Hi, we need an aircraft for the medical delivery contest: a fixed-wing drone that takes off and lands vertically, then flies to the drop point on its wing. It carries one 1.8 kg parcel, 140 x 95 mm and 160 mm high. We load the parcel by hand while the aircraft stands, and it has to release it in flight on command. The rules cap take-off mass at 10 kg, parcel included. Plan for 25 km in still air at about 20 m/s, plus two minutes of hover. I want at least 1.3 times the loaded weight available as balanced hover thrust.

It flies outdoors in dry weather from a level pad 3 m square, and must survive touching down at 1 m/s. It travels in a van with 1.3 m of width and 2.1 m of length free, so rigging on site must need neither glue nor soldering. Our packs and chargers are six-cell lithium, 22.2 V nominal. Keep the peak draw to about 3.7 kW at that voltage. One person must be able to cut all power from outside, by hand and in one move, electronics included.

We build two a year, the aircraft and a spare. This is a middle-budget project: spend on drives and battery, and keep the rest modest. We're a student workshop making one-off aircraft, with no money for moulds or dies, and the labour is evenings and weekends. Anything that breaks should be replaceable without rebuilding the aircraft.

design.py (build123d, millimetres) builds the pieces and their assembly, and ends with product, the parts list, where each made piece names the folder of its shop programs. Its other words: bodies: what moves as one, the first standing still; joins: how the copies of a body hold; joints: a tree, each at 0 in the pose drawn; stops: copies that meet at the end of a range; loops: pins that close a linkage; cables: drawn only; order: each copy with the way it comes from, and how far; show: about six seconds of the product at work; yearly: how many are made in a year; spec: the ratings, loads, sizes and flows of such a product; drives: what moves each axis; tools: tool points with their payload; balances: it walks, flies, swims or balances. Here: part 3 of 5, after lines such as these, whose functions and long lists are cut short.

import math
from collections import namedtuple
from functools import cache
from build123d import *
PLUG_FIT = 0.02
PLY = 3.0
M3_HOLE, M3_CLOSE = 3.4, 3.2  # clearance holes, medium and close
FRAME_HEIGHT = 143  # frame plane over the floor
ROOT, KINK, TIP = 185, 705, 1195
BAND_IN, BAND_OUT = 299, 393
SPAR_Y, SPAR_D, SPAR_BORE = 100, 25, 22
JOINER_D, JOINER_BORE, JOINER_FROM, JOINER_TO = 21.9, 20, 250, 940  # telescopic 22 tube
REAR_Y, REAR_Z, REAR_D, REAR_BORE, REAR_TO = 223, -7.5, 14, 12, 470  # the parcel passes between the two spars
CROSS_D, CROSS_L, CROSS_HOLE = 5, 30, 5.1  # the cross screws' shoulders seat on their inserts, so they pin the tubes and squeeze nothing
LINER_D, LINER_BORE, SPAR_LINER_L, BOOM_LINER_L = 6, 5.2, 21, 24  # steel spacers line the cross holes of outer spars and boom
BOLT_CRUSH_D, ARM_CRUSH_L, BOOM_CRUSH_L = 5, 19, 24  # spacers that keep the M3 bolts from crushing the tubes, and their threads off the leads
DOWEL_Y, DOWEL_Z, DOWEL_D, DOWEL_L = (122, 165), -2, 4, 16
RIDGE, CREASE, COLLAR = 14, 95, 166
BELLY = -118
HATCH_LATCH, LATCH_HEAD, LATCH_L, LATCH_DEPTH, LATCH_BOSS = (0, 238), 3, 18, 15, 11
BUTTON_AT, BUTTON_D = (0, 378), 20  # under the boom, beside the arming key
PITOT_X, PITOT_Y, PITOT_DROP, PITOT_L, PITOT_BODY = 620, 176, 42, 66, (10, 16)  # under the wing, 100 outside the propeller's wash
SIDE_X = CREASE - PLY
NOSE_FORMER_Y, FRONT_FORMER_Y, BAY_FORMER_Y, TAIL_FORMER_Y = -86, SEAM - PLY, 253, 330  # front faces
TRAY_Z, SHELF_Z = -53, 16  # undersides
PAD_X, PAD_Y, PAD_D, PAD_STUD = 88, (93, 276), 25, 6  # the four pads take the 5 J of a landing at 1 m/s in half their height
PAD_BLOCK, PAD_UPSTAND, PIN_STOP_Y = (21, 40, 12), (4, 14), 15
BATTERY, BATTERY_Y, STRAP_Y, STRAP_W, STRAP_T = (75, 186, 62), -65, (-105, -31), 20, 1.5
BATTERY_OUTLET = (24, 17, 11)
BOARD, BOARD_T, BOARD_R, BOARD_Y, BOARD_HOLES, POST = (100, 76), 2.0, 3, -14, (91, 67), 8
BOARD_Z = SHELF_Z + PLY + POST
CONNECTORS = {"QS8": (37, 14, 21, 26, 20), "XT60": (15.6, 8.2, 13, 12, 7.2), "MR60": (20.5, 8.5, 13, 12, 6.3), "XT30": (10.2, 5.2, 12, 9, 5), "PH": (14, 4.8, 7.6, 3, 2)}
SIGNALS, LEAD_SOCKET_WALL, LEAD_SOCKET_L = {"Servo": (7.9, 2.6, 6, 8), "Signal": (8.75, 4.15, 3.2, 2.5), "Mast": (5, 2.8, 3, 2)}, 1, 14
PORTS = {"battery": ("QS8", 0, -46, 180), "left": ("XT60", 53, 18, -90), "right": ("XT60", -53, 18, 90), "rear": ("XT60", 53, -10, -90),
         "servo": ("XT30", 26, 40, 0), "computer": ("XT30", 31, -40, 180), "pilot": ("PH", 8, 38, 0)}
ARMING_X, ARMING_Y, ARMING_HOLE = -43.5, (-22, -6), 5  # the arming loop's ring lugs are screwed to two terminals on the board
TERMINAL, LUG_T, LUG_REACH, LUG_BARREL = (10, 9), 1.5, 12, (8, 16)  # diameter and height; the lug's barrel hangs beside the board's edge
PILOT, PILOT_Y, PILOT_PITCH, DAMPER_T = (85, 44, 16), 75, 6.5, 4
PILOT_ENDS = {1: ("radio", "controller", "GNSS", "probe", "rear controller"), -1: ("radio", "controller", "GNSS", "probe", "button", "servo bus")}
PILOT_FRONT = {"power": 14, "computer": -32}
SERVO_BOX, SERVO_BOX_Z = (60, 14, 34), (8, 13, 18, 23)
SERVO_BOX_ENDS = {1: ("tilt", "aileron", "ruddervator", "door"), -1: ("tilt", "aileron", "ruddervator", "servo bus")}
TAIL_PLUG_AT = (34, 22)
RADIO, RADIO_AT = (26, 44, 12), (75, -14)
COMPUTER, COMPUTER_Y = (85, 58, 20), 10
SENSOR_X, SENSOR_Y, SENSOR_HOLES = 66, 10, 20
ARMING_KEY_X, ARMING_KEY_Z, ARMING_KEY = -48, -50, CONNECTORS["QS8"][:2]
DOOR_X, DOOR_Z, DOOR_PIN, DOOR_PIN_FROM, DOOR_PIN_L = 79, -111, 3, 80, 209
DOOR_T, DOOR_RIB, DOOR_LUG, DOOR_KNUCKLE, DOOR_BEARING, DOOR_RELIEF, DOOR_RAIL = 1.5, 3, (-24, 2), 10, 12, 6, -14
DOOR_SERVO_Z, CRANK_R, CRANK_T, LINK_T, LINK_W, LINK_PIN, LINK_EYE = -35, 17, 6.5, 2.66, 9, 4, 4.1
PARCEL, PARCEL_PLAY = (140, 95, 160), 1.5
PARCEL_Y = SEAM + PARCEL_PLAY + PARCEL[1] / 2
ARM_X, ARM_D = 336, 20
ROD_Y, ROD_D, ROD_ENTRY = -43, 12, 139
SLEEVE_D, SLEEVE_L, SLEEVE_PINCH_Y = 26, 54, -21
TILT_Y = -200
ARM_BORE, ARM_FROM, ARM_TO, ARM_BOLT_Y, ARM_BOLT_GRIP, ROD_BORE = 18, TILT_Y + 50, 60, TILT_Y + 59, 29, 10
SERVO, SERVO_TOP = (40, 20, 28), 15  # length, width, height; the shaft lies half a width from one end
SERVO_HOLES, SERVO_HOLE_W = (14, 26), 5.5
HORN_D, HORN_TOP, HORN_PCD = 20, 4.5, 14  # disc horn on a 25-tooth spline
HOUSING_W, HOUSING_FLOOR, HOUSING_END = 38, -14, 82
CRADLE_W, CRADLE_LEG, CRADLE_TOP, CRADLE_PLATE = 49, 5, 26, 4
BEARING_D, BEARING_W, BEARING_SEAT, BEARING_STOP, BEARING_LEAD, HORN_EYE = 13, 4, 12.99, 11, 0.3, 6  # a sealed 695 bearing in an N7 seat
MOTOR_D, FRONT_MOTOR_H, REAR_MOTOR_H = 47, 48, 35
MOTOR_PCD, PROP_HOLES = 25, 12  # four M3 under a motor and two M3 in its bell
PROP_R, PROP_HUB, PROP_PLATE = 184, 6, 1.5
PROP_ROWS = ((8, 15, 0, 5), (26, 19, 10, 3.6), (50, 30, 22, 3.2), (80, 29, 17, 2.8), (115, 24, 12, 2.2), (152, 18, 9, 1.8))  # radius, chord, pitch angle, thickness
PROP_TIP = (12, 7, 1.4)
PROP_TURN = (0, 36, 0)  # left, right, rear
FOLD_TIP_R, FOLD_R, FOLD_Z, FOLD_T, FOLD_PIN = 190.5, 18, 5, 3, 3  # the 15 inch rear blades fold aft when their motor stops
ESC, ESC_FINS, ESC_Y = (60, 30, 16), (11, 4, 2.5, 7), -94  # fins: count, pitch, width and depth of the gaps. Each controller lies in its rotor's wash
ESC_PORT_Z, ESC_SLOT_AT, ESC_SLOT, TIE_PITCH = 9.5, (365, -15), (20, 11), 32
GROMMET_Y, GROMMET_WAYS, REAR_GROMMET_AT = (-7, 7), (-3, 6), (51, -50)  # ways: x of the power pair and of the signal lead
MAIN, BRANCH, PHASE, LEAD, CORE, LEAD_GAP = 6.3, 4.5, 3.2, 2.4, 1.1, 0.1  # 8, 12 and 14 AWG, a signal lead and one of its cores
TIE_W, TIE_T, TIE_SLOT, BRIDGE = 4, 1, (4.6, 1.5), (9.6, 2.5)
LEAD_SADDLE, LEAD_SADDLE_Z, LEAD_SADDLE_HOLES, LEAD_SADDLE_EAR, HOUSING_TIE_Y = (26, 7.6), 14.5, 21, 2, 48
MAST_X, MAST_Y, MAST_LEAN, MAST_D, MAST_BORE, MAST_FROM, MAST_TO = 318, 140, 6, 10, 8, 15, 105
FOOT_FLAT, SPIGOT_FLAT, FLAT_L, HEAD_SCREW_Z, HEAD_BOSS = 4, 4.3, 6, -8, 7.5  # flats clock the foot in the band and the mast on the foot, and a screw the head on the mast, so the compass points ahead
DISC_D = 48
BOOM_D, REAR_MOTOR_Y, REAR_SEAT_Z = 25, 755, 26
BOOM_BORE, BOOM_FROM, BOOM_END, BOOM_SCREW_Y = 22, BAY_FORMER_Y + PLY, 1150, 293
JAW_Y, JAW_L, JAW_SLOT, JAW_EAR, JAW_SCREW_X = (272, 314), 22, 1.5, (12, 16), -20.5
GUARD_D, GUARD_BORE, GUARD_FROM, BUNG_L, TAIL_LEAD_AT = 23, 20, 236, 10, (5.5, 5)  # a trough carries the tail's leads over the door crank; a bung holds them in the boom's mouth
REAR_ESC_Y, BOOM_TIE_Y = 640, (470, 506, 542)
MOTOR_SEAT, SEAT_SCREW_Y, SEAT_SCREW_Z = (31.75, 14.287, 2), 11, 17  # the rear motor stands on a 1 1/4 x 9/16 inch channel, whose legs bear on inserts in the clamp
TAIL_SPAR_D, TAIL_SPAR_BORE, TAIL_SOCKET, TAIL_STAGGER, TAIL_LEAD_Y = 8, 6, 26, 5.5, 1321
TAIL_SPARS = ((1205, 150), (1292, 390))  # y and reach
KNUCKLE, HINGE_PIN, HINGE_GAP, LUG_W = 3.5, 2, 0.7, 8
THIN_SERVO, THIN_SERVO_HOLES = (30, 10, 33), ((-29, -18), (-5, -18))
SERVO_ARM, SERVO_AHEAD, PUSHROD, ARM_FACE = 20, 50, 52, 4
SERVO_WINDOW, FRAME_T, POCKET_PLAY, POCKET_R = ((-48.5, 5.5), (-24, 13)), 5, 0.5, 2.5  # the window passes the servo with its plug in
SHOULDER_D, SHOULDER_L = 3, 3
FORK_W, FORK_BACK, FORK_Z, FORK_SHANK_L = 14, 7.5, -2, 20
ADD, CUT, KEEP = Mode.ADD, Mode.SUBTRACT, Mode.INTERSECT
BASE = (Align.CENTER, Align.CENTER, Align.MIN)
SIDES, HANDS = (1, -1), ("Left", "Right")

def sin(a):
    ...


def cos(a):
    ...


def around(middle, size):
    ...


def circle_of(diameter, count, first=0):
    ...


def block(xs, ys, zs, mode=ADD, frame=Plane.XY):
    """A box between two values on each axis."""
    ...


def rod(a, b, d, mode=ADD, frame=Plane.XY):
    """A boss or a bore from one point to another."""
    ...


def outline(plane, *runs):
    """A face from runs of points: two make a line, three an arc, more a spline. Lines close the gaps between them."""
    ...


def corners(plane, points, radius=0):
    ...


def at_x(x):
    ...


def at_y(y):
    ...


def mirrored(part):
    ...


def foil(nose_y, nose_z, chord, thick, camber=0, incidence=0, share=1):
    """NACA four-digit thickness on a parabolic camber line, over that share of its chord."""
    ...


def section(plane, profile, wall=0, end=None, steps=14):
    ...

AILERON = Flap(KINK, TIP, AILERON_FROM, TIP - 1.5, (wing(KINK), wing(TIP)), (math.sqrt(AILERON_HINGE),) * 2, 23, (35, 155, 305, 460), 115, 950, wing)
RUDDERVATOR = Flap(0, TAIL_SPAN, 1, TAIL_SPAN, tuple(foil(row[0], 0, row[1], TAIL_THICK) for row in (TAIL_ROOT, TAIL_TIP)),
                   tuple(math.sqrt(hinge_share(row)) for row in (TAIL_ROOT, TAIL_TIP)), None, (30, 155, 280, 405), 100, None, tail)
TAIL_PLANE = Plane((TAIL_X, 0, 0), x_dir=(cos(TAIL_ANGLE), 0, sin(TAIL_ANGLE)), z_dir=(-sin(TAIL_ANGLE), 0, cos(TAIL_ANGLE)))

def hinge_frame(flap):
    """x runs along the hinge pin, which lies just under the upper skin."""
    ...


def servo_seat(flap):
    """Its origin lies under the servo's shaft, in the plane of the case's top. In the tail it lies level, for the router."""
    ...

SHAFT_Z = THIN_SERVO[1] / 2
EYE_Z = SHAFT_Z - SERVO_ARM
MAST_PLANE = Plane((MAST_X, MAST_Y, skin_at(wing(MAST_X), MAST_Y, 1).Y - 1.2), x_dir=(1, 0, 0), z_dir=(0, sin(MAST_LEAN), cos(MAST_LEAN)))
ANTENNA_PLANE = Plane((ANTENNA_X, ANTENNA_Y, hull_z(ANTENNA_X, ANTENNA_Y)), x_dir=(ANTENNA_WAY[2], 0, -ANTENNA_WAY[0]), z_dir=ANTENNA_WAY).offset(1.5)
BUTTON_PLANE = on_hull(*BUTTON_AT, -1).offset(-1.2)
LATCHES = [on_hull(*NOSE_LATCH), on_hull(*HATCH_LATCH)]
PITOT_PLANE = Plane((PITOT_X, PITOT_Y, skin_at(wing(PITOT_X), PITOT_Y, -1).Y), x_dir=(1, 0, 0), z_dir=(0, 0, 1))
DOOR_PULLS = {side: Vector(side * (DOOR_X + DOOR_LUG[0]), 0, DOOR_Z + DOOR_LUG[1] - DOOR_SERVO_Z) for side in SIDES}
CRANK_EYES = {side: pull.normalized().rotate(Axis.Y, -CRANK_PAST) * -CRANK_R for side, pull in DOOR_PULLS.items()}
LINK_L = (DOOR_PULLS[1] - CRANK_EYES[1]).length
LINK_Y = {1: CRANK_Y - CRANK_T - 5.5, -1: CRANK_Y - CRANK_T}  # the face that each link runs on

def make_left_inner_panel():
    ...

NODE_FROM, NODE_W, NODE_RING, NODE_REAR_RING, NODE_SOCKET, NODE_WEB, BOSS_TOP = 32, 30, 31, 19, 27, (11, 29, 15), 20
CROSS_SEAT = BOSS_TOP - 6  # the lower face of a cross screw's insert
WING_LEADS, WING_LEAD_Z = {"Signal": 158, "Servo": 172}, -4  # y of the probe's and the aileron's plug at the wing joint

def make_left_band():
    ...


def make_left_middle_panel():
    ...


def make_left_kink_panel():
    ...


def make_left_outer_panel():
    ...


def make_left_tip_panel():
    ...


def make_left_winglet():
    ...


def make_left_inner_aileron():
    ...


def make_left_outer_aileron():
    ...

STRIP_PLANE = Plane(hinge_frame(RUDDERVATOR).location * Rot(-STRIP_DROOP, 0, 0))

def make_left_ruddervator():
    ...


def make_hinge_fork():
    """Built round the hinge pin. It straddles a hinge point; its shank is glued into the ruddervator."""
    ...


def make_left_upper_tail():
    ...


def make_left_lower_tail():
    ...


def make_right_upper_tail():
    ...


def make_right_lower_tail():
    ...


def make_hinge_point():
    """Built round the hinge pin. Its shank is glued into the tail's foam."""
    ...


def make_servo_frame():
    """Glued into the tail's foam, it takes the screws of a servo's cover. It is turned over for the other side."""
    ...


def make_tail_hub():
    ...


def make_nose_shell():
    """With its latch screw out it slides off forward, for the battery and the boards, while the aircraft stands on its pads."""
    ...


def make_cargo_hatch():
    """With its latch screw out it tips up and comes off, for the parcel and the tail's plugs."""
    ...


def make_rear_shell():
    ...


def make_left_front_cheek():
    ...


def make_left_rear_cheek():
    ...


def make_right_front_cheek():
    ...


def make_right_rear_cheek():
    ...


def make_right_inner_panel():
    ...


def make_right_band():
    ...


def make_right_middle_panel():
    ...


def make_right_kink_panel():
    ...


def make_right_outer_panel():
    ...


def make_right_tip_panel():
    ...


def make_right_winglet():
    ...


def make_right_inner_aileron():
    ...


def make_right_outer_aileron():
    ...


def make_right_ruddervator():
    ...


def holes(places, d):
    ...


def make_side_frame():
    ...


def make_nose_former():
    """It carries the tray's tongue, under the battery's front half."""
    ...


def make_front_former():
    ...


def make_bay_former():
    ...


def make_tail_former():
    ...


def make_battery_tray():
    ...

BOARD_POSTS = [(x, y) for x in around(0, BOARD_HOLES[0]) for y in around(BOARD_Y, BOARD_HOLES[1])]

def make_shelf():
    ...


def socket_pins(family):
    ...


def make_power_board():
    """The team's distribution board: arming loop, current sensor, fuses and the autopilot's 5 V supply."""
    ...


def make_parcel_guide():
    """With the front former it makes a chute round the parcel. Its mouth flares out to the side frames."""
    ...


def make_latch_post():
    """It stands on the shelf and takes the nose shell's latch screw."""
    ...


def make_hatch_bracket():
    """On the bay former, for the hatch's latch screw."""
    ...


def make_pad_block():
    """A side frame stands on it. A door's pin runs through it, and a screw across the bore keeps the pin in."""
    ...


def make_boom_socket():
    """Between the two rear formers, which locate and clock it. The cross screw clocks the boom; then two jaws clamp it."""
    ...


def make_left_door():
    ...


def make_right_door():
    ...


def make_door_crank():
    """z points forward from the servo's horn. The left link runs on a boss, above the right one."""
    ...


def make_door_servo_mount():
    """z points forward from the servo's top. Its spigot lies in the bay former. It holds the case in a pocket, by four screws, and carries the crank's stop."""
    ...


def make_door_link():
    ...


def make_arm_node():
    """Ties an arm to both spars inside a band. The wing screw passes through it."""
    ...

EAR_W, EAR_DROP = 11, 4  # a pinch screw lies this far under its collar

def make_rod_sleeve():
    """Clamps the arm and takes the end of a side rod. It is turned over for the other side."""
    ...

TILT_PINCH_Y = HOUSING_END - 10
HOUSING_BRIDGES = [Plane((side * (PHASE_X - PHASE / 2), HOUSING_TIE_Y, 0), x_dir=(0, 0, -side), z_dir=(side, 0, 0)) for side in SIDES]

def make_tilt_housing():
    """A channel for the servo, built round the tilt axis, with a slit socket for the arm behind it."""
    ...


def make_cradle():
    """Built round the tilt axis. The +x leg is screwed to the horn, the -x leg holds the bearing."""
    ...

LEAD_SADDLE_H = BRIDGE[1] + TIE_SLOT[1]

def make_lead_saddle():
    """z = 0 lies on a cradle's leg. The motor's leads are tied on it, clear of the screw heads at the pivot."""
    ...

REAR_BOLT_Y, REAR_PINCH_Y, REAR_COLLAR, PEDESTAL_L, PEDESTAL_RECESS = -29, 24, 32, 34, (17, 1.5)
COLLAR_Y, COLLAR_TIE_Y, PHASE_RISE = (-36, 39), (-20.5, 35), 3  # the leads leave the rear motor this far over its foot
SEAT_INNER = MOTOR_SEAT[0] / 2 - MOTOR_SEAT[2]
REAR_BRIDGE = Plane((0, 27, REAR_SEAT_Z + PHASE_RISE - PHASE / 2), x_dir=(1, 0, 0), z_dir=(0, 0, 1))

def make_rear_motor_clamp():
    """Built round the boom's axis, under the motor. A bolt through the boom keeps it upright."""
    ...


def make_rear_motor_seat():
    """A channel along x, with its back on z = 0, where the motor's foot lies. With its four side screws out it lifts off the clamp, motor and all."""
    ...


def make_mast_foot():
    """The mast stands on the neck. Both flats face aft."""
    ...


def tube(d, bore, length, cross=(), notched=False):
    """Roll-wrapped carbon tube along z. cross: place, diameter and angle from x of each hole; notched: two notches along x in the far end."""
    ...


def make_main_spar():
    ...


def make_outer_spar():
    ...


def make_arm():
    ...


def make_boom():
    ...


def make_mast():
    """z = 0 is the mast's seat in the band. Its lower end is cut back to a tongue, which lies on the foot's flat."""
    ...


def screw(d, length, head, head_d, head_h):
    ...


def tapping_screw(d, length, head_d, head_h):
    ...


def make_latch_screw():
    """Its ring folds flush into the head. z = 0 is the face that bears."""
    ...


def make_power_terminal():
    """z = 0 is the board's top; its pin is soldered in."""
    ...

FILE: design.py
def make_ring_lug():
    """z = 0 lies on its terminal. The barrel points down."""
    with BuildPart() as lug:
        with BuildSketch():
            with Locations((-LUG_REACH / 2, 0)):
                SlotCenterToCenter(LUG_REACH, TERMINAL[0])
            holes([(0, 0)], 5.3)
        extrude(amount=LUG_T)
        rod((-LUG_REACH, 0, 0), (-LUG_REACH, 0, -LUG_BARREL[1]), LUG_BARREL[0])
    return lug.part


def shoulder_screw(thread, thread_l, d, length, head_d, head_h):
    """z = 0 is the face on which the shoulder seats."""
    with BuildPart() as piece:
        rod((0, 0, -thread_l), (0, 0, 0), thread)
        rod((0, 0, 0), (0, 0, length), d)
        rod((0, 0, length), (0, 0, length + head_h), head_d)
        with BuildSketch(Plane.XY.offset(length + head_h)):
            RegularPolygon(0.75 if thread < 3 else 1.25, 6, major_radius=False)
        extrude(amount=-0.7 * head_h, mode=CUT)
    return piece.part

def ring(d, bore, z0, z1):
    with BuildPart() as piece:
        rod((0, 0, z0), (0, 0, z1), d)
        rod((0, 0, z0), (0, 0, z1), bore, CUT)
    return piece.part


def make_lock_nut():
    with BuildPart() as nut:
        with BuildSketch():
            RegularPolygon(2.75, 6, major_radius=False)
        extrude(amount=2.4)
        rod((0, 0, 2.4), (0, 0, 4), 5)
        rod((0, 0, 0), (0, 0, 4), 3, CUT)
    return nut.part


def make_board_post():
    with BuildPart() as post:
        with BuildSketch():
            RegularPolygon(2.75, 6, major_radius=False)
            Circle(1.5, mode=CUT)
        extrude(amount=POST)
    return post.part


def stator_core(z0, z1):
    with BuildSketch(Plane.XY.offset(z0), mode=Mode.PRIVATE) as teeth:
        Circle(19.5)
        with PolarLocations(16, 12):
            Rectangle(9, 2.4, mode=CUT)
    extrude(teeth.sketch, z1 - z0)


def motor_holes(clock):
    for x, y in circle_of(MOTOR_PCD, 4, clock):
        rod((x, y, 0), (x, y, 5), 3, CUT)


def make_front_motor_stator():
    with BuildPart() as stator:
        with BuildSketch():
            for turn in (0, 90):
                SlotOverall(MOTOR_PCD + 8, 8, rotation=turn)
            Circle(14)
        extrude(amount=7)
        with Locations((0, 0, 6)):
            Cone(14, 21, 7, align=BASE)
        rod((0, 0, 13), (0, 0, 42), 15)
        stator_core(18, 38)
        motor_holes(0)
        rod((0, 0, 1), (0, 0, 43), 5.05, CUT)
    return stator.part


def make_rear_motor_stator():
    with BuildPart() as stator:
        Cylinder(17, 6, align=BASE)
        rod((0, 0, 6), (0, 0, 29), 15)
        stator_core(7.5, 27.5)
        motor_holes(45)
        rod((0, 0, 1), (0, 0, 30), 5.05, CUT)
    return stator.part


def motor_bell(low, top):
    with BuildPart() as bell:
        rod((0, 0, low), (0, 0, top), MOTOR_D)
        chamfer(bell.edges().filter_by(GeomType.CIRCLE), 1)
        rod((0, 0, low), (0, 0, top - 5.8), 40, CUT)
        rod((0, 0, 1.5), (0, 0, top), 5)
        rod((0, 0, top), (0, 0, top + PROP_HUB - 0.5), 4)
        for x, y in circle_of(PROP_HOLES, 2):
            rod((x, y, top - 5.3), (x, y, top), 3, CUT)
    return bell.part


def make_front_motor_rotor():
    return motor_bell(13.5, FRONT_MOTOR_H)


def make_rear_motor_rotor():
    return motor_bell(6, REAR_MOTOR_H)


def blade_body(rows, axis_x, z):
    """A blade along x, turning anticlockwise seen from above."""
    loft([section(Plane((axis_x + r, 0, z), x_dir=(0, -cos(pitch), -sin(pitch)), z_dir=(-1, 0, 0)),
                  foil(-0.4 * chord, 0, chord, (thick - 0.6) / chord), steps=5) for r, chord, pitch, thick in rows], ruled=True)


@cache
def make_ccw_propeller():
    """14.5 x 5.5 inch."""
    with BuildPart() as blade:
        blade_body((*PROP_ROWS, (PROP_R, *PROP_TIP)), 0, PROP_HUB / 2)
    with BuildPart() as propeller:
        Cylinder(11.5, PROP_HUB, align=BASE)
        with PolarLocations(0, 2):
            add(blade.part)
        rod((0, 0, 0), (0, 0, PROP_HUB), 4.05, CUT)
        for x, y in circle_of(PROP_HOLES, 2):
            rod((x, y, 0), (x, y, PROP_HUB), 3.1, CUT)
    return propeller.part


def make_cw_propeller():
    return mirrored(make_ccw_propeller())


def make_folding_hub():
    with BuildPart() as hub:
        with BuildSketch():
            SlotCenterToCenter(2 * FOLD_R, 12)
        extrude(amount=FOLD_Z + FOLD_T)
        block(around(0, 23), (-10, 10), (PROP_HUB, 20), CUT)
        for side in SIDES:
            block((side * (FOLD_R - 6), side * 40), (-10, 10), around(FOLD_Z, FOLD_T + 0.1), CUT)
            rod((side * FOLD_R, 0, 0), (side * FOLD_R, 0, FOLD_Z + FOLD_T), FOLD_PIN)
        rod((0, 0, 0), (0, 0, PROP_HUB), 4.05, CUT)
        for x, y in circle_of(PROP_HOLES, 2):
            rod((x, y, 0), (x, y, PROP_HUB), 3.1, CUT)
    return hub.part


def make_folding_blade():
    """Built round its pin."""
    with BuildPart() as blade:
        blade_body(((FOLD_R + 9, 12, 0, FOLD_T), *PROP_ROWS[2:], (FOLD_TIP_R, *PROP_TIP)), -FOLD_R, 0)
        rod((0, 0, -FOLD_T / 2), (0, 0, FOLD_T / 2), 10)
        block((0, 11), (-4, 4), around(0, FOLD_T))
        rod((0, 0, -FOLD_T), (0, 0, FOLD_T), FOLD_PIN + 0.05, CUT)
    return blade.part


def make_propeller_plate():
    with BuildPart() as plate:
        with BuildSketch():
            SlotOverall(21, 11)
            holes(circle_of(PROP_HOLES, 2), 3.1)
        extrude(amount=PROP_PLATE)
    return plate.part


CASE_HOLES = [(x, side * SERVO_HOLE_W) for x in SERVO_HOLES for side in SIDES]


def make_servo_case():
    """The shaft points along z from the top of the case; top and bottom are tapped M3, and the lead plugs into the far end."""
    length, width, height = SERVO
    with BuildPart() as case:
        with BuildSketch():
            with Locations(((length - width) / 2, 0)):
                RectangleRounded(length, width, 2.5)
        extrude(amount=-height)
        rod((0, 0, -8), (0, 0, 0), 6.05, CUT)
        for x, y in CASE_HOLES:
            rod((x, y, -6), (x, y, 0), 3, CUT)
            rod((x, y, -height), (x, y, 6 - height), 3, CUT)
        keyed_nose("Servo", CUT, CASE_PORT)
    return case.part


def make_servo_output():
    with BuildPart() as output:
        rod((0, 0, -7.9), (0, 0, 1), 6)
        rod((0, 0, 0.5), (0, 0, HORN_TOP), HORN_D)
        for x, y in circle_of(HORN_PCD, 4):
            rod((x, y, 0), (x, y, HORN_TOP), 3, CUT)
    return output.part


def make_wing_servo_case():
    """The shaft points along z; the case is tapped M2 from both flanks, and the lead plugs into its bottom."""
    length, width, height = THIN_SERVO
    with BuildPart() as case:
        with BuildSketch():
            with Locations((7 - length / 2, 0)):
                RectangleRounded(length, width, 1)
        extrude(amount=-height)
        rod((0, 0, -6), (0, 0, 0), 4.05, CUT)
        for z, x in THIN_SERVO_HOLES:
            rod((x, -width, z), (x, width, z), 2, CUT)
        keyed_nose("Servo", CUT, THIN_CASE_PORT)
    return case.part


def make_wing_servo_arm():
    with BuildPart() as arm:
        rod((0, 0, -5.9), (0, 0, 2), 4)
        with BuildSketch(Plane.XY.offset(1.2)):
            Circle(3.8)
            with Locations((SERVO_ARM / 2, 0)):
                SlotCenterToCenter(SERVO_ARM, 5.5)
            holes([(SERVO_ARM, 0)], 2)
        extrude(amount=ARM_FACE - 1.2)
    return arm.part


def make_pushrod():
    with BuildPart() as pushrod:
        rod((4, 0, 0), (PUSHROD - 4, 0, 0), 2)
        for x, way in ((0, 1), (PUSHROD, -1)):
            rod((x, 0, -1.4), (x, 0, 1.4), 6.5)
            block((x, x + way * 13), (-1.8, 1.8), (-1.3, 1.3))
            rod((x, 0, -2), (x, 0, 2), SHOULDER_D + 0.05, CUT)
    return pushrod.part


def port(x, y, z, heading, upright=False):
    """The middle of a socket's mouth: y points out of it, x along its row of poles."""
    return Pos(x, y, z) * Rot(0, 0, heading) * Rot(0, 90 * upright, 0)


CASE_PORT, THIN_CASE_PORT, HEAD_PORT = port(SERVO[0] - SERVO[1] / 2, 4.5, -SERVO_TOP, -90, True), Pos(0, 0, -THIN_SERVO[2]) * Rot(-90, 0, 0), Rot(-90, 0, 0)
ESC_PORTS = {"XT60": port(-ESC[0] / 2, 0, ESC_PORT_Z, 90), "Servo": port(-ESC[0] / 2, -11.5, ESC_PORT_Z, 90, True), "MR60": port(ESC[0] / 2, 0, ESC_PORT_Z, -90)}
PILOT_PORTS = {**{(name, side): ("Servo" if name.endswith(("controller", "bus")) else "Signal", port(side * PILOT[0] / 2, PILOT_PITCH * (k - 2.5), PILOT[2] / 2, -90 * side, True))
                  for side, names in PILOT_ENDS.items() for k, name in enumerate(names)},
               **{(name, 0): ("Signal", port(x, -PILOT[1] / 2, PILOT[2] / 2, 180)) for name, x in PILOT_FRONT.items()}}
SERVO_BOX_PORTS = {(name, side): ("Servo", port(side * SERVO_BOX[0] / 2, 0, z, -90 * side)) for side, names in SERVO_BOX_ENDS.items() for name, z in zip(names, SERVO_BOX_Z)}


def plug_size(kind):
    """Width and height of a plug's nose, its length in the socket, and the length of its grip."""
    if kind in SIGNALS:
        return SIGNALS[kind]
    width, height, depth, grip, _ = CONNECTORS[kind]
    return width - 2, height - 2, 0.6 * depth, grip


def keyed_nose(kind, mode, mouth=Location()):
    """Two cut corners let a plug in one way round only. ADD: the plug's nose; CUT: its room in a socket."""
    width, height, depth, _ = plug_size(kind)
    x, z, key, frame = width / 2 + PLUG_FIT * (mode == ADD), height / 2, height / 3, Plane(mouth)
    face = corners(Plane(frame.origin, x_dir=frame.x_dir, z_dir=-frame.y_dir), [(-x, -z), (x - key, -z), (x, key - z), (x, z - key), (x - key, z), (-x, z)])
    extrude(face, depth, dir=-frame.y_dir, mode=mode)


def make_speed_controller():
    """Battery and signal go in at one end, the motor's plug at the other."""
    count, pitch, gap, depth = ESC_FINS
    with BuildPart() as esc:
        add(module(ESC))
        with Locations((0, 0, ESC[2])), GridLocations(pitch, 0, count, 1):
            Box(gap, 2 * ESC[1], 2 * depth, mode=CUT)
        for kind, mouth in ESC_PORTS.items():
            keyed_nose(kind, CUT, mouth)
    return esc.part


def module(size, radius=2):
    with BuildPart() as case:
        with BuildSketch():
            RectangleRounded(*size[:2], radius)
        extrude(amount=size[2])
    return case.part


def lead_socket_size(kind):
    return [size + 2 * LEAD_SOCKET_WALL for size in SIGNALS[kind][:2]]


def lead_socket(kind):
    width, thick = lead_socket_size(kind)
    with BuildPart() as socket:
        block(around(0, width), (-LEAD_SOCKET_L, 0), around(0, thick))
        keyed_nose(kind, CUT)
    return socket.part


def make_autopilot():
    with BuildPart() as case:
        add(module(PILOT))
        chamfer(case.edges().group_by(Axis.Z)[-1], 1)
        with Locations((0, 0, PILOT[2])):
            Box(38, 38, 6, align=BASE)
        for kind, mouth in PILOT_PORTS.values():
            keyed_nose(kind, CUT, mouth)
    return case.part


def make_servo_regulator():
    with BuildPart() as case:
        add(module(SERVO_BOX))
        for kind, mouth in SERVO_BOX_PORTS.values():
            keyed_nose(kind, CUT, mouth)
    return case.part


def make_battery():
    with BuildPart() as pack:
        Box(*BATTERY, align=BASE)
        fillet(pack.edges().filter_by(Axis.Y), 3)
        block(around(0, BATTERY_OUTLET[0]), (-BATTERY[1] / 2, BATTERY_OUTLET[1] - BATTERY[1] / 2), (BATTERY[2], BATTERY[2] + BATTERY_OUTLET[2]))
    return pack.part


def make_battery_strap():
    """Round the battery and the tray."""
    width, height = BATTERY[0], BATTERY[2] + PLY
    with BuildPart() as strap:
        with BuildSketch(Plane.XZ):
            RectangleRounded(width + 2 * STRAP_T, height + 2 * STRAP_T, STRAP_T + 0.1)
            Rectangle(width, height, mode=CUT)
        extrude(amount=STRAP_W / 2, both=True)
    return strap.part


def cable_tie(d, near, width, depth):
    """Round a tube along y and a speed controller that lies from near to near + depth under its axis."""
    def loop(out):
        r, side = d / 2 + out, [(width / 2 + out, -near - depth - out), (width / 2 + out, -near)][:1 + (width > d)]
        x, z = side[-1]
        touch = math.degrees(math.atan2(z, x) + math.acos(r / math.hypot(x, z)))
        return outline(Plane.XZ, side, [(r * cos(touch), r * sin(touch)), (0, r), (-r * cos(touch), r * sin(touch))], [(-x, z) for x, z in side[::-1]])
    with BuildPart() as tie:
        extrude(loop(1), 2, both=True)
        extrude(loop(0), 2, both=True, mode=CUT)
    return tie.part


def tie_round(*rounds):
    """A tie drawn tight round circles (x, z, diameter), which are listed anticlockwise."""
    def loop(out):
        turns = [math.degrees(math.atan2(b[1] - a[1], b[0] - a[0]) - math.acos((a[2] - b[2]) / 2 / math.dist(a[:2], b[:2]))) for a, b in zip(rounds, rounds[1:] + rounds[:1])]
        return outline(Plane.XZ, *[[(x + (d / 2 + out) * cos(a), z + (d / 2 + out) * sin(a)) for a in (start, start + (end - start) % 360 / 2, end)]
                                   for (x, z, d), start, end in zip(rounds, turns[-1:] + turns, turns)])
    with BuildPart() as tie:
        extrude(loop(TIE_T), TIE_W / 2, both=True)
        extrude(loop(0), TIE_W / 2, both=True, mode=CUT)
    return tie.part


# Where leads lie on the boom and on the rear motor's collar: x and z
PHASE_PITCH, PAIR_X = PHASE + LEAD_GAP, (BRANCH + LEAD_GAP) / 2
PAIR_Z = -math.sqrt(((BOOM_D + BRANCH) / 2) ** 2 - PAIR_X**2)
SIGNAL_AT = ((BOOM_D + LEAD) / 2 * sin(24), -(BOOM_D + LEAD) / 2 * cos(24))
PHASE_AT = ((REAR_COLLAR + PHASE) / 2 * cos(25), -(REAR_COLLAR + PHASE) / 2 * sin(25) - PHASE_PITCH)


def make_lead_tie():
    """Round a bridge and a motor's three leads."""
    x, z = BRIDGE[0] / 2, -BRIDGE[1]
    return tie_round((PHASE_PITCH, PHASE / 2, PHASE), (-PHASE_PITCH, PHASE / 2, PHASE), (-x, z + 0.01, 0.02), (x, z + 0.01, 0.02))


def make_boom_tie():
    """Round the boom and the rear controller's three leads."""
    return tie_round((0, 0, BOOM_D), (-PAIR_X, PAIR_Z, BRANCH), (PAIR_X, PAIR_Z, BRANCH), (*SIGNAL_AT, LEAD))


def make_collar_tie():
    """Round the rear motor's collar and its three leads."""
    x, z = PHASE_AT
    return tie_round((0, 0, REAR_COLLAR), (x, z - PHASE_PITCH, PHASE), (x, z + PHASE_PITCH, PHASE))


def make_grommet():
    """It grips a speed controller's leads where they leave a band or the tail former. It is split, to go round them."""
    with BuildPart() as grommet:
        with BuildSketch(at_y(GROMMET_Y[1])):
            RectangleRounded(*ESC_SLOT, 3)
            with Locations((GROMMET_WAYS[0], 0)):
                SlotCenterToCenter(2 * PAIR_X, BRANCH - 0.3, mode=CUT)
            holes([(GROMMET_WAYS[1], 0)], LEAD - 0.2)
        extrude(amount=GROMMET_Y[1] - GROMMET_Y[0])
    return grommet.part


def make_boom_bung():
    """It grips the two ruddervator leads in the boom's mouth. It is split, to go round them."""
    with BuildPart() as bung:
        with BuildSketch(at_y(0)):
            Circle(BOOM_BORE / 2)
            holes([(side * TAIL_LEAD_AT[0], TAIL_LEAD_AT[1]) for side in SIDES], 3 * CORE + LEAD_GAP)
        extrude(amount=-BUNG_L)
    return bung.part


def sensor(lens_d, lens_l):
    """It hangs from z = 0 by two M2 screws and looks down."""
    with BuildPart() as head:
        block((-13, 13), (-14, 14), (-16, 0))
        rod((0, 0, -16), (0, 0, -16 - lens_l), lens_d)
        for y in around(0, SENSOR_HOLES):
            rod((0, y, -5), (0, y, 0), 2, CUT)
    return head.part


def make_gnss_antenna():
    """z = 0 is the top of the mast. Its lead plugs in from below, inside the mast."""
    with BuildPart() as head:
        r = DISC_D / 2
        revolve(outline(Plane.XZ, [(0, 0), (MAST_D / 2 + 0.05, 0)], [(MAST_D / 2 + 0.05, -13), (6.2, -13)], [(6.2, 0), (16, 1.4), (r, 5)], [(r, 6.5), (17, 10.2), (0, 12)]), axis=Axis.Z)
        rod((0, -5.6, HEAD_SCREW_Z), (0, -HEAD_BOSS, HEAD_SCREW_Z), 6)
        rod((0, 0, HEAD_SCREW_Z), (0, -HEAD_BOSS, HEAD_SCREW_Z), 3, CUT)
        keyed_nose("Mast", CUT, HEAD_PORT)
    return head.part


def make_branched_antenna():
    """A whip and a cross dipole on one SMA foot."""
    with BuildPart() as antenna:
        rod((0, 0, -9), (0, 0, 0), 6.35)
        rod((0, 0, 0), (0, 0, 7), 9)
        rod((0, 0, 7), (0, 0, 46), 5)
        rod((0, -11, 8), (0, 11, 8), 7)
        rod((-17, 0, 6), (17, 0, 6), 2.4)
    return antenna.part


def make_safety_button():
    with BuildPart() as button:
        rod((0, 0, 0), (0, 0, 1.6), BUTTON_D)
        rod((0, 0, -10), (0, 0, 0), BUTTON_D - 2.2)
    return button.part


def make_airspeed_probe():
    """z = 0 is the wing's underside. The sensor lies above it; the mast holds the tube in free air."""
    with BuildPart() as probe:
        rod((0, 0, 0), (0, 0, PITOT_BODY[1]), PITOT_BODY[0])
        rod((0, 0, -PITOT_DROP - 3), (0, 0, 0), 6)
        rod((0, 0, -PITOT_DROP), (0, -PITOT_L, -PITOT_DROP), 4)
        chamfer(probe.edges().sort_by(Axis.Y)[0], 0.8)
        rod((0, 8 - PITOT_L, -PITOT_DROP), (0, -PITOT_L, -PITOT_DROP), 1.5, CUT)
    return probe.part


def board_socket(family):
    """Built round the middle of its mouth."""
    width, height, depth = CONNECTORS[family][:3]
    with BuildPart() as socket:
        block(around(0, width), (-depth, 0), around(0, height))
        keyed_nose(family, CUT)
        for x, y, d in socket_pins(family):
            rod((x, y, -height / 2 - BOARD_T - 1), (x, y, 0), d - 0.3)
            rod((x, y - d / 2, 0), (x, -depth, 0), d)
    return socket.part


def lead_plug(kind):
    width, height = (SIGNALS | CONNECTORS)[kind][:2]
    with BuildPart() as plug:
        block(around(0, width), (0, plug_size(kind)[3]), around(0, height))
        chamfer(plug.edges().filter_by(Axis.Y), 0.6)
        keyed_nose(kind, ADD)
    return plug.part


def make_arming_socket():
    """Built round the middle of its mouth. Its flange lies on the tail former."""
    (width, height), depth = ARMING_KEY, CONNECTORS["QS8"][2]
    with BuildPart() as socket:
        block(around(0, width), (-depth, 0), around(0, height))
        block(around(0, width + 8), (-9, 0), around(0, height + 4))
        keyed_nose("QS8", CUT)
    return socket.part


def make_arming_key():
    grip = CONNECTORS["QS8"][3]
    with BuildPart() as key:
        add(lead_plug("QS8"))
        block(around(0, 24), (grip, grip + 34), around(0, 6))
        rod((0, grip + 22, -5), (0, grip + 22, 5), 14, CUT)
    return key.part


def make_landing_pad():
    with BuildPart() as pad:
        rod((0, 0, -FRAME_HEIGHT - BELLY), (0, 0, 0), PAD_D)
        fillet(pad.edges().sort_by(Axis.Z)[0], 3)
        rod((0, 0, 0), (0, 0, PAD_STUD), 4)
    return pad.part


# ======== Where the copies stand. Lists run left, right, rear; the surfaces left and right aileron, left and right ruddervator
AIR = Pos(0, 0, FRAME_HEIGHT)
UP, DOWN, AFT, FORE, LEFT, RIGHT = (0, 0, 1), (0, 0, -1), (0, 1, 0), (0, -1, 0), (1, 0, 0), (-1, 0, 0)


def spot(origin, z=UP, x=None):
    return Plane(origin, x_dir=x, z_dir=z).location


def across(v):
    return Vector(-v.X, v.Y, v.Z)


def both(place, x=1, z=1):
    """A place on the left and its twin on the right. x or z is -1 for the axis along which the twin is turned over; else it is y."""
    p = Plane(place)
    return [place, spot(across(p.origin), across(p.z_dir) * z, across(p.x_dir) * x)]


def each(places, *within):
    return [place * own for place in places for own in within]


HOME = Location()
TAILS = both(TAIL_PLANE.location, x=-1)
TILTS = [Pos(side * ARM_X, TILT_Y, 0) for side in SIDES]
REAR_CLAMP = Pos(0, REAR_MOTOR_Y, 0)
MOTORS = [*each(TILTS, Pos(0, 0, CRADLE_TOP)), REAR_CLAMP * Pos(0, 0, REAR_SEAT_Z)]
ROTORS = [motor * Rot(0, 0, turn) for motor, turn in zip(MOTORS, PROP_TURN)]
PROPS = [rotor * Pos(0, 0, h) for rotor, h in zip(ROTORS, (FRONT_MOTOR_H, FRONT_MOTOR_H, REAR_MOTOR_H))]
SERVOS = [*each(TILTS, spot((SERVO_TOP, 0, 0), LEFT, AFT)), spot((0, BAY_FORMER_Y + PLY, DOOR_SERVO_Z), FORE, LEFT)]
CRANK = SERVOS[2] * Pos(0, 0, HORN_TOP)
SLEEVE = Pos(ARM_X, ROD_Y, 0)
PINCHES = [*both(SLEEVE * spot((-SLEEVE_D / 2 - EAR_DROP, SLEEVE_PINCH_Y, 0), UP, AFT)), *each(TILTS, spot((0, TILT_PINCH_Y, -SLEEVE_D / 2 - EAR_DROP), LEFT, AFT)),
           REAR_CLAMP * spot((0, REAR_PINCH_Y, -REAR_COLLAR / 2 - EAR_DROP), LEFT, AFT)]
ARM_BOLTS = [*[spot((side * ARM_X, ARM_BOLT_Y, 0), (side, 0, 0), AFT) for side in SIDES], REAR_CLAMP * spot((0, REAR_BOLT_Y, 0), LEFT, AFT)]
BOOM = spot((0, BOOM_FROM, 0), AFT, DOWN)
CROSSES = [Pos(ARM_X, SPAR_Y, 0), Pos(-ARM_X, SPAR_Y, 0), Pos(0, BOOM_SCREW_Y, 0)]
PADS = [Pos(side * PAD_X, y, BELLY) for y in PAD_Y for side in SIDES]
SEATS = [servo_seat(AILERON).location, TAIL_PLANE.location * servo_seat(RUDDERVATOR).location]
HINGES = [*both(hinge_frame(AILERON).location), *both(TAIL_PLANE.location * hinge_frame(RUDDERVATOR).location)]
AILERON_PIN_FROM, AILERON_PIN_L = 8, 479
STRIPS = both(TAIL_PLANE.location * STRIP_PLANE.location, x=-1)
FORKS = [strip * Pos(side * x, 0, 0) for strip, side in zip(STRIPS, SIDES) for x in RUDDERVATOR.lugs]
ESCS = [*both(spot((ARM_X + SLEEVE_D / 2, ESC_Y, 0), LEFT, FORE)), spot((-ESC[2] / 2, REAR_ESC_Y, -(BOOM_D + ESC[1]) / 2), LEFT, AFT)]
ARM_TIES = [spot((side * ARM_X, y, 0), (-side, 0, 0), UP) for side in SIDES for y in around(ESC_Y, TIE_PITCH)]
CRANK_PINS = [spot((eye.X, LINK_Y[side], DOOR_SERVO_Z + eye.Z), FORE, DOOR_PULLS[side] - eye) for side, eye in CRANK_EYES.items()]
DOOR_EYES = [pin * Pos(LINK_L, 0, SHOULDER_L) * Rot(180, 0, 0) for pin in CRANK_PINS]
SHELF_TOP, TRAY_TOP = SHELF_Z + PLY, TRAY_Z + PLY
FLIP = Rot(180, 0, 0)
AUTOPILOT = Pos(0, PILOT_Y, SHELF_TOP + DAMPER_T)
REGULATOR = Pos(0, FRONT_FORMER_Y - SERVO_BOX[1] / 2, SHELF_TOP)
ARMING = Pos(ARMING_KEY_X, TAIL_FORMER_Y + PLY + 9, ARMING_KEY_Z)
LATCH_PLACES = [latch.location for latch in LATCHES]
BLADES = [PROPS[2] * spot((side * FOLD_R, 0, FOLD_Z), UP, AFT) for side in SIDES]
JAWS = [Pos(JAW_SCREW_X, y, 0) for y in JAW_Y]
HEADS = both(MAST_PLANE.offset(MAST_TO).location, x=-1)
TERMINALS = [Pos(ARMING_X, BOARD_Y + y, BOARD_Z + BOARD_T) for y in ARMING_Y]
SEAT_SCREWS = [REAR_CLAMP * spot((side * SEAT_INNER, y, SEAT_SCREW_Z), (side, 0, 0)) for side in SIDES for y in around(0, 2 * SEAT_SCREW_Y)]
LEAD_SADDLES = both(TILTS[0] * spot((CRADLE_W / 2, 0, LEAD_SADDLE_Z), LEFT, AFT))
BRIDGES = [*each(LEAD_SADDLES, Pos(0, 0, LEAD_SADDLE_H)), *[tilt_ * bridge.location for tilt_, bridge in zip(TILTS, HOUSING_BRIDGES)], REAR_CLAMP * REAR_BRIDGE.location]


def on_seats(*within):
    """Places in each of the four servo pockets, pocket by pocket."""
    return [both(pocket * own)[k] for pocket in SEATS for k in (0, 1) for own in within]


THIN_CASES = on_seats(spot((0, 0, SHAFT_Z), LEFT, AFT))


def number(key, table):
    """Which copy of its kind an entry is."""
    return [other for other, row in table.items() if row[0] == table[key][0]].index(key) + 1


# Sockets and plugs: kind, the copy that holds it, and the middle of the socket's mouth
SOCKETS = {**{("board", name): (kind, "Power board-1", port(x, BOARD_Y + y, BOARD_Z + BOARD_T + CONNECTORS[kind][1] / 2, heading)) for name, (kind, x, y, heading) in PORTS.items()},
           **{("wing", kind, side): (kind, f"{hand} middle panel-1", port(side * BAND_OUT, y, WING_LEAD_Z, 90 * side)) for hand, side in zip(HANDS, SIDES) for kind, y in WING_LEADS.items()},
           **{("tail", side): ("Servo", "Bay former-1", port(side * TAIL_PLUG_AT[0], BAY_FORMER_Y, TAIL_PLUG_AT[1], 180)) for side in SIDES}}
PLUGS = {**{key: (kind, f"{kind} socket-{number(key, SOCKETS)}", mouth) for key, (kind, _, mouth) in SOCKETS.items()},
         **{("pilot", *key): (kind, "Autopilot-1", AUTOPILOT * mouth) for key, (kind, mouth) in PILOT_PORTS.items()},
         **{("regulator", *key): (kind, "Servo regulator-1", REGULATOR * mouth) for key, (kind, mouth) in SERVO_BOX_PORTS.items()},
         **{("controller", k, kind): (kind, f"Speed controller-{k}", esc * mouth) for k, esc in enumerate(ESCS, 1) for kind, mouth in ESC_PORTS.items()},
         **{("servo", k): ("Servo", f"Servo case-{k}", case * CASE_PORT) for k, case in enumerate(SERVOS, 1)},
         **{("wing servo", k): ("Servo", f"Wing servo case-{k}", case * THIN_CASE_PORT) for k, case in enumerate(THIN_CASES, 1)},
         **{("head", k): ("Mast", f"GNSS antenna-{k}", head * HEAD_PORT) for k, head in enumerate(HEADS, 1)}}
ARM_EYES = on_seats(spot((ARM_FACE, 0, EYE_Z), LEFT, AFT))
HORN_EYES = on_seats(spot((ARM_FACE, PUSHROD, EYE_Z), LEFT, AFT))
SHAFTS = on_seats(spot((0, 0, SHAFT_Z), LEFT, DOWN))


def tail_spars(k):
    return [tail_ * spot((side * -TAIL_SOCKET, TAIL_SPARS[k][0] + side * TAIL_STAGGER, 0), (side, 0, 0)) for tail_, side in zip(TAILS, SIDES)]


def mouths(table, kind):
    return [mouth for own, _, mouth in table.values() if own == kind]


def copies(part, places=(HOME,)):
    return [AIR * place * part for place in places]


if __name__ == "__main__":
    assembly = Compound(children=[
        *copies(make_side_frame(), [at_x(x).location for x in (SIDE_X, -CREASE)]),  # Side frame
        *copies(make_nose_former(), [at_y(NOSE_FORMER_Y + PLY).location]),  # Nose former
        *copies(make_front_former(), [at_y(FRONT_FORMER_Y + PLY).location]),  # Front former
        *copies(make_bay_former(), [at_y(BAY_FORMER_Y + PLY).location]),  # Bay former
        *copies(make_tail_former(), [at_y(TAIL_FORMER_Y + PLY).location]),  # Tail former
        *copies(make_battery_tray(), [Pos(0, 0, TRAY_Z)]),  # Battery tray
        *copies(make_shelf(), [Pos(0, 0, SHELF_Z)]),  # Shelf
        *copies(make_parcel_guide()),  # Parcel guide
        *copies(make_latch_post()),  # Latch post
        *copies(make_hatch_bracket()),  # Hatch bracket
        *copies(ring(5, 4, -8, 0), each(LATCH_PLACES, Pos(0, 0, -LATCH_DEPTH))),  # Latch insert
        *copies(make_latch_screw(), each(LATCH_PLACES[:1], Pos(0, 0, -LATCH_HEAD))),  # Latch screw
        *copies(make_latch_screw(), each(LATCH_PLACES[1:], Pos(0, 0, -LATCH_HEAD))),  # Hatch screw
        *copies(make_boom_socket()),  # Boom socket
        *copies(ring(5, 4, -6, 0), each(JAWS, Pos(0, 0, JAW_EAR[1] / 2))),  # Jaw insert
        *copies(screw(4, 16, "cap", 7, 4), each(JAWS, Pos(0, 0, -JAW_EAR[1] / 2) * FLIP)),  # Jaw screw
        *copies(make_pad_block(), [place for y in PAD_Y for place in both(Pos(PAD_X, y, BELLY))]),  # Pad block
        *copies(ring(5, 4, -8, 0), each(PADS, FLIP)),  # Pad insert
        *copies(make_landing_pad(), PADS),  # Landing pad
        *copies(tapping_screw(2.9, 9.5, 5.5, 2.4), [Pos(side * DOOR_X, y, BELLY) * FLIP for y in (PAD_Y[0] - PIN_STOP_Y, PAD_Y[1] + PIN_STOP_Y) for side in SIDES]),  # Pin stop
        *copies(make_nose_shell()),  # Nose shell
        *copies(make_cargo_hatch()),  # Cargo hatch
        *copies(make_rear_shell()),  # Rear shell
        *copies(make_left_front_cheek()),  # Left front cheek
        *copies(make_right_front_cheek()),  # Right front cheek
        *copies(make_left_rear_cheek()),  # Left rear cheek
        *copies(make_right_rear_cheek()),  # Right rear cheek
        *copies(make_branched_antenna(), both(ANTENNA_PLANE.location)),  # Radio antenna
        *copies(make_safety_button(), [BUTTON_PLANE.location]),  # Safety button
        *copies(make_airspeed_probe(), both(PITOT_PLANE.location, x=-1)),  # Airspeed probe
        *copies(make_battery(), [Pos(0, BATTERY_Y, TRAY_TOP)]),  # Battery
        *copies(make_battery_strap(), [Pos(0, y, TRAY_Z + (BATTERY[2] + PLY) / 2) for y in STRAP_Y]),  # Battery strap
        *copies(make_power_board(), [Pos(0, BOARD_Y, BOARD_Z)]),  # Power board
        *copies(make_power_terminal(), TERMINALS),  # Power terminal

        *copies(make_ring_lug(), each(TERMINALS, Pos(0, 0, TERMINAL[1]))),  # Ring lug
        *copies(screw(5, 8, "button", 9.5, 2.75), each(TERMINALS, Pos(0, 0, TERMINAL[1] + LUG_T))),  # Terminal screw
        *copies(board_socket("QS8"), mouths(SOCKETS, "QS8")),  # QS8 socket
        *copies(lead_plug("QS8"), mouths(PLUGS, "QS8")),  # QS8 plug
        *copies(board_socket("XT60"), mouths(SOCKETS, "XT60")),  # XT60 socket
        *copies(lead_plug("XT60"), mouths(PLUGS, "XT60")),  # XT60 plug
        *copies(lead_plug("MR60"), mouths(PLUGS, "MR60")),  # MR60 plug
        *copies(board_socket("XT30"), mouths(SOCKETS, "XT30")),  # XT30 socket
        *copies(lead_plug("XT30"), mouths(PLUGS, "XT30")),  # XT30 plug
        *copies(board_socket("PH"), mouths(SOCKETS, "PH")),  # PH socket
        *copies(lead_plug("PH"), mouths(PLUGS, "PH")),  # PH plug
        *copies(lead_socket("Servo"), mouths(SOCKETS, "Servo")),  # Servo socket
        *copies(lead_plug("Servo"), mouths(PLUGS, "Servo")),  # Servo plug
        *copies(lead_socket("Signal"), mouths(SOCKETS, "Signal")),  # Signal socket
        *copies(lead_plug("Signal"), mouths(PLUGS, "Signal")),  # Signal plug
        *copies(lead_plug("Mast"), mouths(PLUGS, "Mast")),  # Mast plug
        *copies(make_board_post(), [Pos(x, y, SHELF_TOP) for x, y in BOARD_POSTS]),  # Board post
        *copies(screw(3, 6, "button", 5.7, 1.65), [*[Pos(x, y, SHELF_Z) * FLIP for x, y in BOARD_POSTS], *[Pos(x, y, BOARD_Z + BOARD_T) for x, y in BOARD_POSTS]]),  # Board screw
        *copies(module((PILOT[0] - 15, PILOT[1] - 4, DAMPER_T)), [Pos(0, PILOT_Y, SHELF_TOP)]),  # Damping pad
        *copies(make_autopilot(), [AUTOPILOT]),  # Autopilot
        *copies(module(RADIO), [Pos(*RADIO_AT, SHELF_Z - RADIO[2])]),  # Receiver
        *copies(module(RADIO), [Pos(-RADIO_AT[0], RADIO_AT[1], SHELF_Z - RADIO[2])]),  # Telemetry radio
        *copies(make_servo_regulator(), [REGULATOR]),  # Servo regulator
        *copies(module(COMPUTER, 4), [Pos(0, COMPUTER_Y, TRAY_Z - COMPUTER[2])]),  # Companion computer
        *copies(sensor(14, 26), [Pos(SENSOR_X, SENSOR_Y, TRAY_Z)]),  # Camera
        *copies(sensor(20, 22), [Pos(-SENSOR_X, SENSOR_Y, TRAY_Z)]),  # Rangefinder
        *copies(screw(2, 6, "cap", 3.8, 2), [Pos(side * SENSOR_X, y, TRAY_TOP) for side in SIDES for y in around(SENSOR_Y, SENSOR_HOLES)]),  # Sensor screw
        *copies(make_arming_socket(), [ARMING]),  # Arming socket
        *copies(make_arming_key(), [ARMING]),  # Arming key
        *copies(make_left_door(), [Pos(DOOR_X, 0, DOOR_Z)]),  # Left door
        *copies(make_right_door(), [Pos(-DOOR_X, 0, DOOR_Z)]),  # Right door
        *copies(tube(DOOR_PIN, 0, DOOR_PIN_L), [spot((side * DOOR_X, DOOR_PIN_FROM, DOOR_Z), AFT) for side in SIDES]),  # Door pin
        *copies(make_door_crank(), [CRANK]),  # Door crank
        *copies(make_door_servo_mount(), SERVOS[2:]),  # Door servo mount
        *copies(make_door_link(), each(CRANK_PINS, Pos(0, 0, (SHOULDER_L - LINK_T) / 2))),  # Door link
        *copies(screw(3, 8, "flat", 6.72, 1.86), each(SERVOS[2:], *[Pos(x, y, PLY) for x, y in CASE_HOLES])),  # Door servo screw
        *copies(screw(3, 10, "flat", 6.72, 1.86), [CRANK * Pos(x, y, CRANK_T) for x, y in circle_of(HORN_PCD, 2)]),  # Crank screw
        *copies(module(PARCEL, 4), [Pos(0, PARCEL_Y, BELLY + DOOR_T + DOOR_RIB)]),  # Parcel
        *copies(make_main_spar(), [spot((0.5 - BAND_OUT, SPAR_Y, 0), LEFT, DOWN)]),  # Main spar
        *copies(tube(REAR_D, REAR_BORE, 2 * REAR_TO), [spot((-REAR_TO, REAR_Y, REAR_Z), LEFT)]),  # Rear spar
        *copies(make_outer_spar(), both(spot((JOINER_FROM, SPAR_Y, 0), LEFT, DOWN))),  # Outer spar
        *copies(ring(LINER_D, LINER_BORE, *around(0, SPAR_LINER_L)), CROSSES[:2]),  # Spar spacer
        *copies(make_left_inner_panel()),  # Left inner panel
        *copies(make_right_inner_panel()),  # Right inner panel
        *copies(make_left_band()),  # Left band
        *copies(make_right_band()),  # Right band
        *copies(make_arm_node(), [Pos(side * ARM_X, 0, 0) for side in SIDES]),  # Arm node
        *copies(ring(5, 4, -6, 0), each(CROSSES, Pos(0, 0, BOSS_TOP))),  # Cross insert
        *copies(shoulder_screw(4, 5, CROSS_D, CROSS_L, 7.4, 2.4), each(CROSSES, Pos(0, 0, CROSS_SEAT) * FLIP)),  # Cross screw
        *copies(make_left_middle_panel()),  # Left middle panel
        *copies(make_right_middle_panel()),  # Right middle panel
        *copies(make_left_kink_panel()),  # Left kink panel
        *copies(make_right_kink_panel()),  # Right kink panel
        *copies(make_left_outer_panel()),  # Left outer panel
        *copies(make_right_outer_panel()),  # Right outer panel
        *copies(make_left_tip_panel()),  # Left tip panel
        *copies(make_right_tip_panel()),  # Right tip panel
        *copies(make_left_winglet()),  # Left winglet
        *copies(make_right_winglet()),  # Right winglet
        *copies(tube(DOWEL_D, 0, DOWEL_L), [spot((side * (TIP - DOWEL_L / 2), y, DOWEL_Z), (side, 0, 0)) for side in SIDES for y in DOWEL_Y]),  # Winglet dowel
        *copies(make_left_inner_aileron()),  # Left inner aileron
        *copies(make_left_outer_aileron()),  # Left outer aileron
        *copies(make_right_inner_aileron()),  # Right inner aileron
        *copies(make_right_outer_aileron()),  # Right outer aileron
        *copies(tube(HINGE_PIN, 0, AILERON_PIN_L), each(HINGES[:2], spot((AILERON_PIN_FROM, 0, 0), LEFT))),  # Aileron pin
        *copies(make_mast_foot(), both(MAST_PLANE.location, x=-1)),  # Mast foot
        *copies(make_mast(), both(MAST_PLANE.location, x=-1)),  # Mast
        *copies(make_gnss_antenna(), HEADS),  # GNSS antenna
        *copies(screw(3, 4, "button", 5.7, 1.65), each(HEADS, spot((0, -HEAD_BOSS, HEAD_SCREW_Z), FORE))),  # Head screw
        *copies(make_arm(), [spot((side * ARM_X, ARM_FROM, 0), AFT, LEFT) for side in SIDES]),  # Arm
        *copies(ring(BOLT_CRUSH_D, M3_CLOSE, *around(0, ARM_CRUSH_L)), ARM_BOLTS[:2]),  # Arm spacer
        *copies(screw(3, 35, "cap", 5.5, 3), each(ARM_BOLTS, Pos(0, 0, ARM_BOLT_GRIP / 2))),  # Arm bolt
        *copies(tube(ROD_D, ROD_BORE, ARM_X - ARM_D / 2 - 2 - SIDE_X + 3), both(spot((SIDE_X - 3, ROD_Y, 0), LEFT))),  # Side rod
        *copies(make_rod_sleeve(), both(SLEEVE, z=-1)),  # Rod sleeve
        *copies(screw(3, 16, "cap", 5.5, 3), each(PINCHES, Pos(0, 0, EAR_W / 2))),  # Pinch screw
        *copies(make_lock_nut(), [*each(PINCHES, Pos(0, 0, -EAR_W / 2) * FLIP), *each(ARM_BOLTS, Pos(0, 0, -ARM_BOLT_GRIP / 2) * FLIP)]),  # Lock nut
        *copies(make_tilt_housing(), TILTS),  # Tilt housing
        *copies(make_servo_case(), SERVOS),  # Servo case
        *copies(make_servo_output(), SERVOS),  # Servo horn
        *copies(screw(3, 10, "flat", 6.72, 1.86), each(SERVOS[:2], *[Pos(x, y, -SERVO_TOP - HOUSING_W / 2) * FLIP for x, y in CASE_HOLES])),  # Case screw
        *copies(make_cradle(), TILTS),  # Cradle
        *copies(make_lead_saddle(), LEAD_SADDLES),  # Lead saddle
        *copies(screw(2, 6, "cap", 3.8, 2), each(LEAD_SADDLES, *[Pos(x, 0, LEAD_SADDLE_EAR) for x in around(0, LEAD_SADDLE_HOLES)])),  # Saddle screw
        *copies(make_lead_tie(), BRIDGES),  # Lead tie
        *copies(screw(3, 8, "button", 5.7, 1.65), each(SERVOS[:2], *[Pos(x, y, HORN_TOP + CRADLE_LEG) for x, y in circle_of(HORN_PCD, 4)])),  # Horn screw
        *copies(ring(BEARING_D, 7.7, 0, BEARING_W), each(TILTS, spot((BEARING_W - CRADLE_W / 2, 0, 0), RIGHT))),  # Bearing outer ring
        *copies(ring(7.6, 5, 0, BEARING_W), each(TILTS, spot((BEARING_W - CRADLE_W / 2, 0, 0), RIGHT))),  # Bearing inner ring
        *copies(ring(5, 4, -6, 0), each(TILTS, spot((-HOUSING_W / 2, 0, 0), RIGHT))),  # Pivot insert
        *copies(shoulder_screw(4, 5, 5, 6, 7.4, 2.4), each(TILTS, spot((-HOUSING_W / 2, 0, 0), RIGHT))),  # Pivot screw
        *copies(make_front_motor_stator(), MOTORS[:2]),  # Front motor stator
        *copies(make_front_motor_rotor(), ROTORS[:2]),  # Front motor rotor
        *copies(make_rear_motor_stator(), MOTORS[2:]),  # Rear motor stator
        *copies(make_rear_motor_rotor(), ROTORS[2:]),  # Rear motor rotor
        *copies(screw(3, 8, "cap", 5.5, 3), each(MOTORS[:2], *[Pos(x, y, -CRADLE_PLATE) * FLIP for x, y in circle_of(MOTOR_PCD, 4)])),  # Motor screw
        *copies(make_rear_motor_seat(), each(MOTORS[2:], spot((0, 0, 0), DOWN, AFT))),  # Rear motor seat
        *copies(ring(4, 3, -6, 0), SEAT_SCREWS),  # Seat insert
        *copies(screw(3, 8, "button", 5.7, 1.65), each(SEAT_SCREWS, Pos(0, 0, MOTOR_SEAT[2]))),  # Seat screw
        *copies(screw(3, 6, "button", 5.7, 1.65), each(MOTORS[2:], *[Pos(x, y, -MOTOR_SEAT[2]) * FLIP for x, y in circle_of(MOTOR_PCD, 4, 45)])),  # Rear motor screw
        *copies(make_cw_propeller(), PROPS[:1]),  # CW propeller
        *copies(make_ccw_propeller(), PROPS[1:2]),  # CCW propeller
        *copies(make_folding_hub(), PROPS[2:]),  # Folding hub
        *copies(make_folding_blade(), BLADES),  # Folding blade
        *copies(make_propeller_plate(), each(PROPS, Pos(0, 0, PROP_HUB))),  # Propeller plate
        *copies(screw(3, 12, "button", 5.7, 1.65), each(PROPS, *[Pos(x, y, PROP_HUB + PROP_PLATE) for x, y in circle_of(PROP_HOLES, 2)])),  # Propeller screw
        *copies(make_speed_controller(), ESCS),  # Speed controller
        *copies(cable_tie(ARM_D, SLEEVE_D / 2, ESC[1], ESC[2]), ARM_TIES),  # Arm tie
        *copies(make_grommet(), [*both(Pos(ESC_SLOT_AT[0], 0, ESC_SLOT_AT[1]), z=-1), Pos(REAR_GROMMET_AT[0], TAIL_FORMER_Y + PLY / 2, REAR_GROMMET_AT[1])]),  # Grommet
        *copies(cable_tie(BOOM_D, BOOM_D / 2, ESC[2], ESC[1]), [Pos(0, y, 0) for y in around(REAR_ESC_Y, TIE_PITCH)]),  # Cable tie
        *copies(make_boom_tie(), [Pos(0, y, 0) for y in BOOM_TIE_Y]),  # Boom tie
        *copies(make_collar_tie(), [REAR_CLAMP * Pos(0, y, 0) for y in COLLAR_TIE_Y]),  # Collar tie
        *copies(make_boom(), [BOOM]),  # Boom
        *copies(make_boom_bung(), [Pos(0, BOOM_FROM, 0)]),  # Boom bung
        *copies(ring(LINER_D, LINER_BORE, *around(0, BOOM_LINER_L)), CROSSES[2:]),  # Boom spacer
        *copies(ring(BOLT_CRUSH_D, M3_CLOSE, *around(0, BOOM_CRUSH_L)), ARM_BOLTS[2:]),  # Clamp spacer
        *copies(make_rear_motor_clamp(), [REAR_CLAMP]),  # Rear motor clamp
        *copies(make_tail_hub()),  # Tail hub
        *copies(tube(TAIL_SPAR_D, TAIL_SPAR_BORE, TAIL_SOCKET + TAIL_SPARS[0][1]), tail_spars(0)),  # Front tail spar
        *copies(tube(TAIL_SPAR_D, TAIL_SPAR_BORE, TAIL_SOCKET + TAIL_SPARS[1][1]), tail_spars(1)),  # Main tail spar
        *copies(make_left_upper_tail(), TAILS[:1]),  # Left upper tail
        *copies(make_left_lower_tail(), TAILS[:1]),  # Left lower tail
        *copies(make_right_upper_tail(), TAILS[1:]),  # Right upper tail
        *copies(make_right_lower_tail(), TAILS[1:]),  # Right lower tail
        *copies(make_hinge_point(), [both(HINGES[2] * Pos(x, 0, 0), z=-1)[k] for k in (0, 1) for x in RUDDERVATOR.lugs]),  # Hinge point
        *copies(make_servo_frame(), [both(SEATS[1] * Pos(0, 0, z), z=-1)[k] for k, z in ((0, 0), (1, FRAME_T))]),  # Servo frame
        *copies(make_left_ruddervator(), STRIPS[:1]),  # Left ruddervator
        *copies(make_right_ruddervator(), STRIPS[1:]),  # Right ruddervator
        *copies(make_hinge_fork(), FORKS),  # Hinge fork
        *copies(tube(HINGE_PIN, 0, FORK_W), each(FORKS, spot((-FORK_W / 2, 0, 0), LEFT))),  # Ruddervator pin
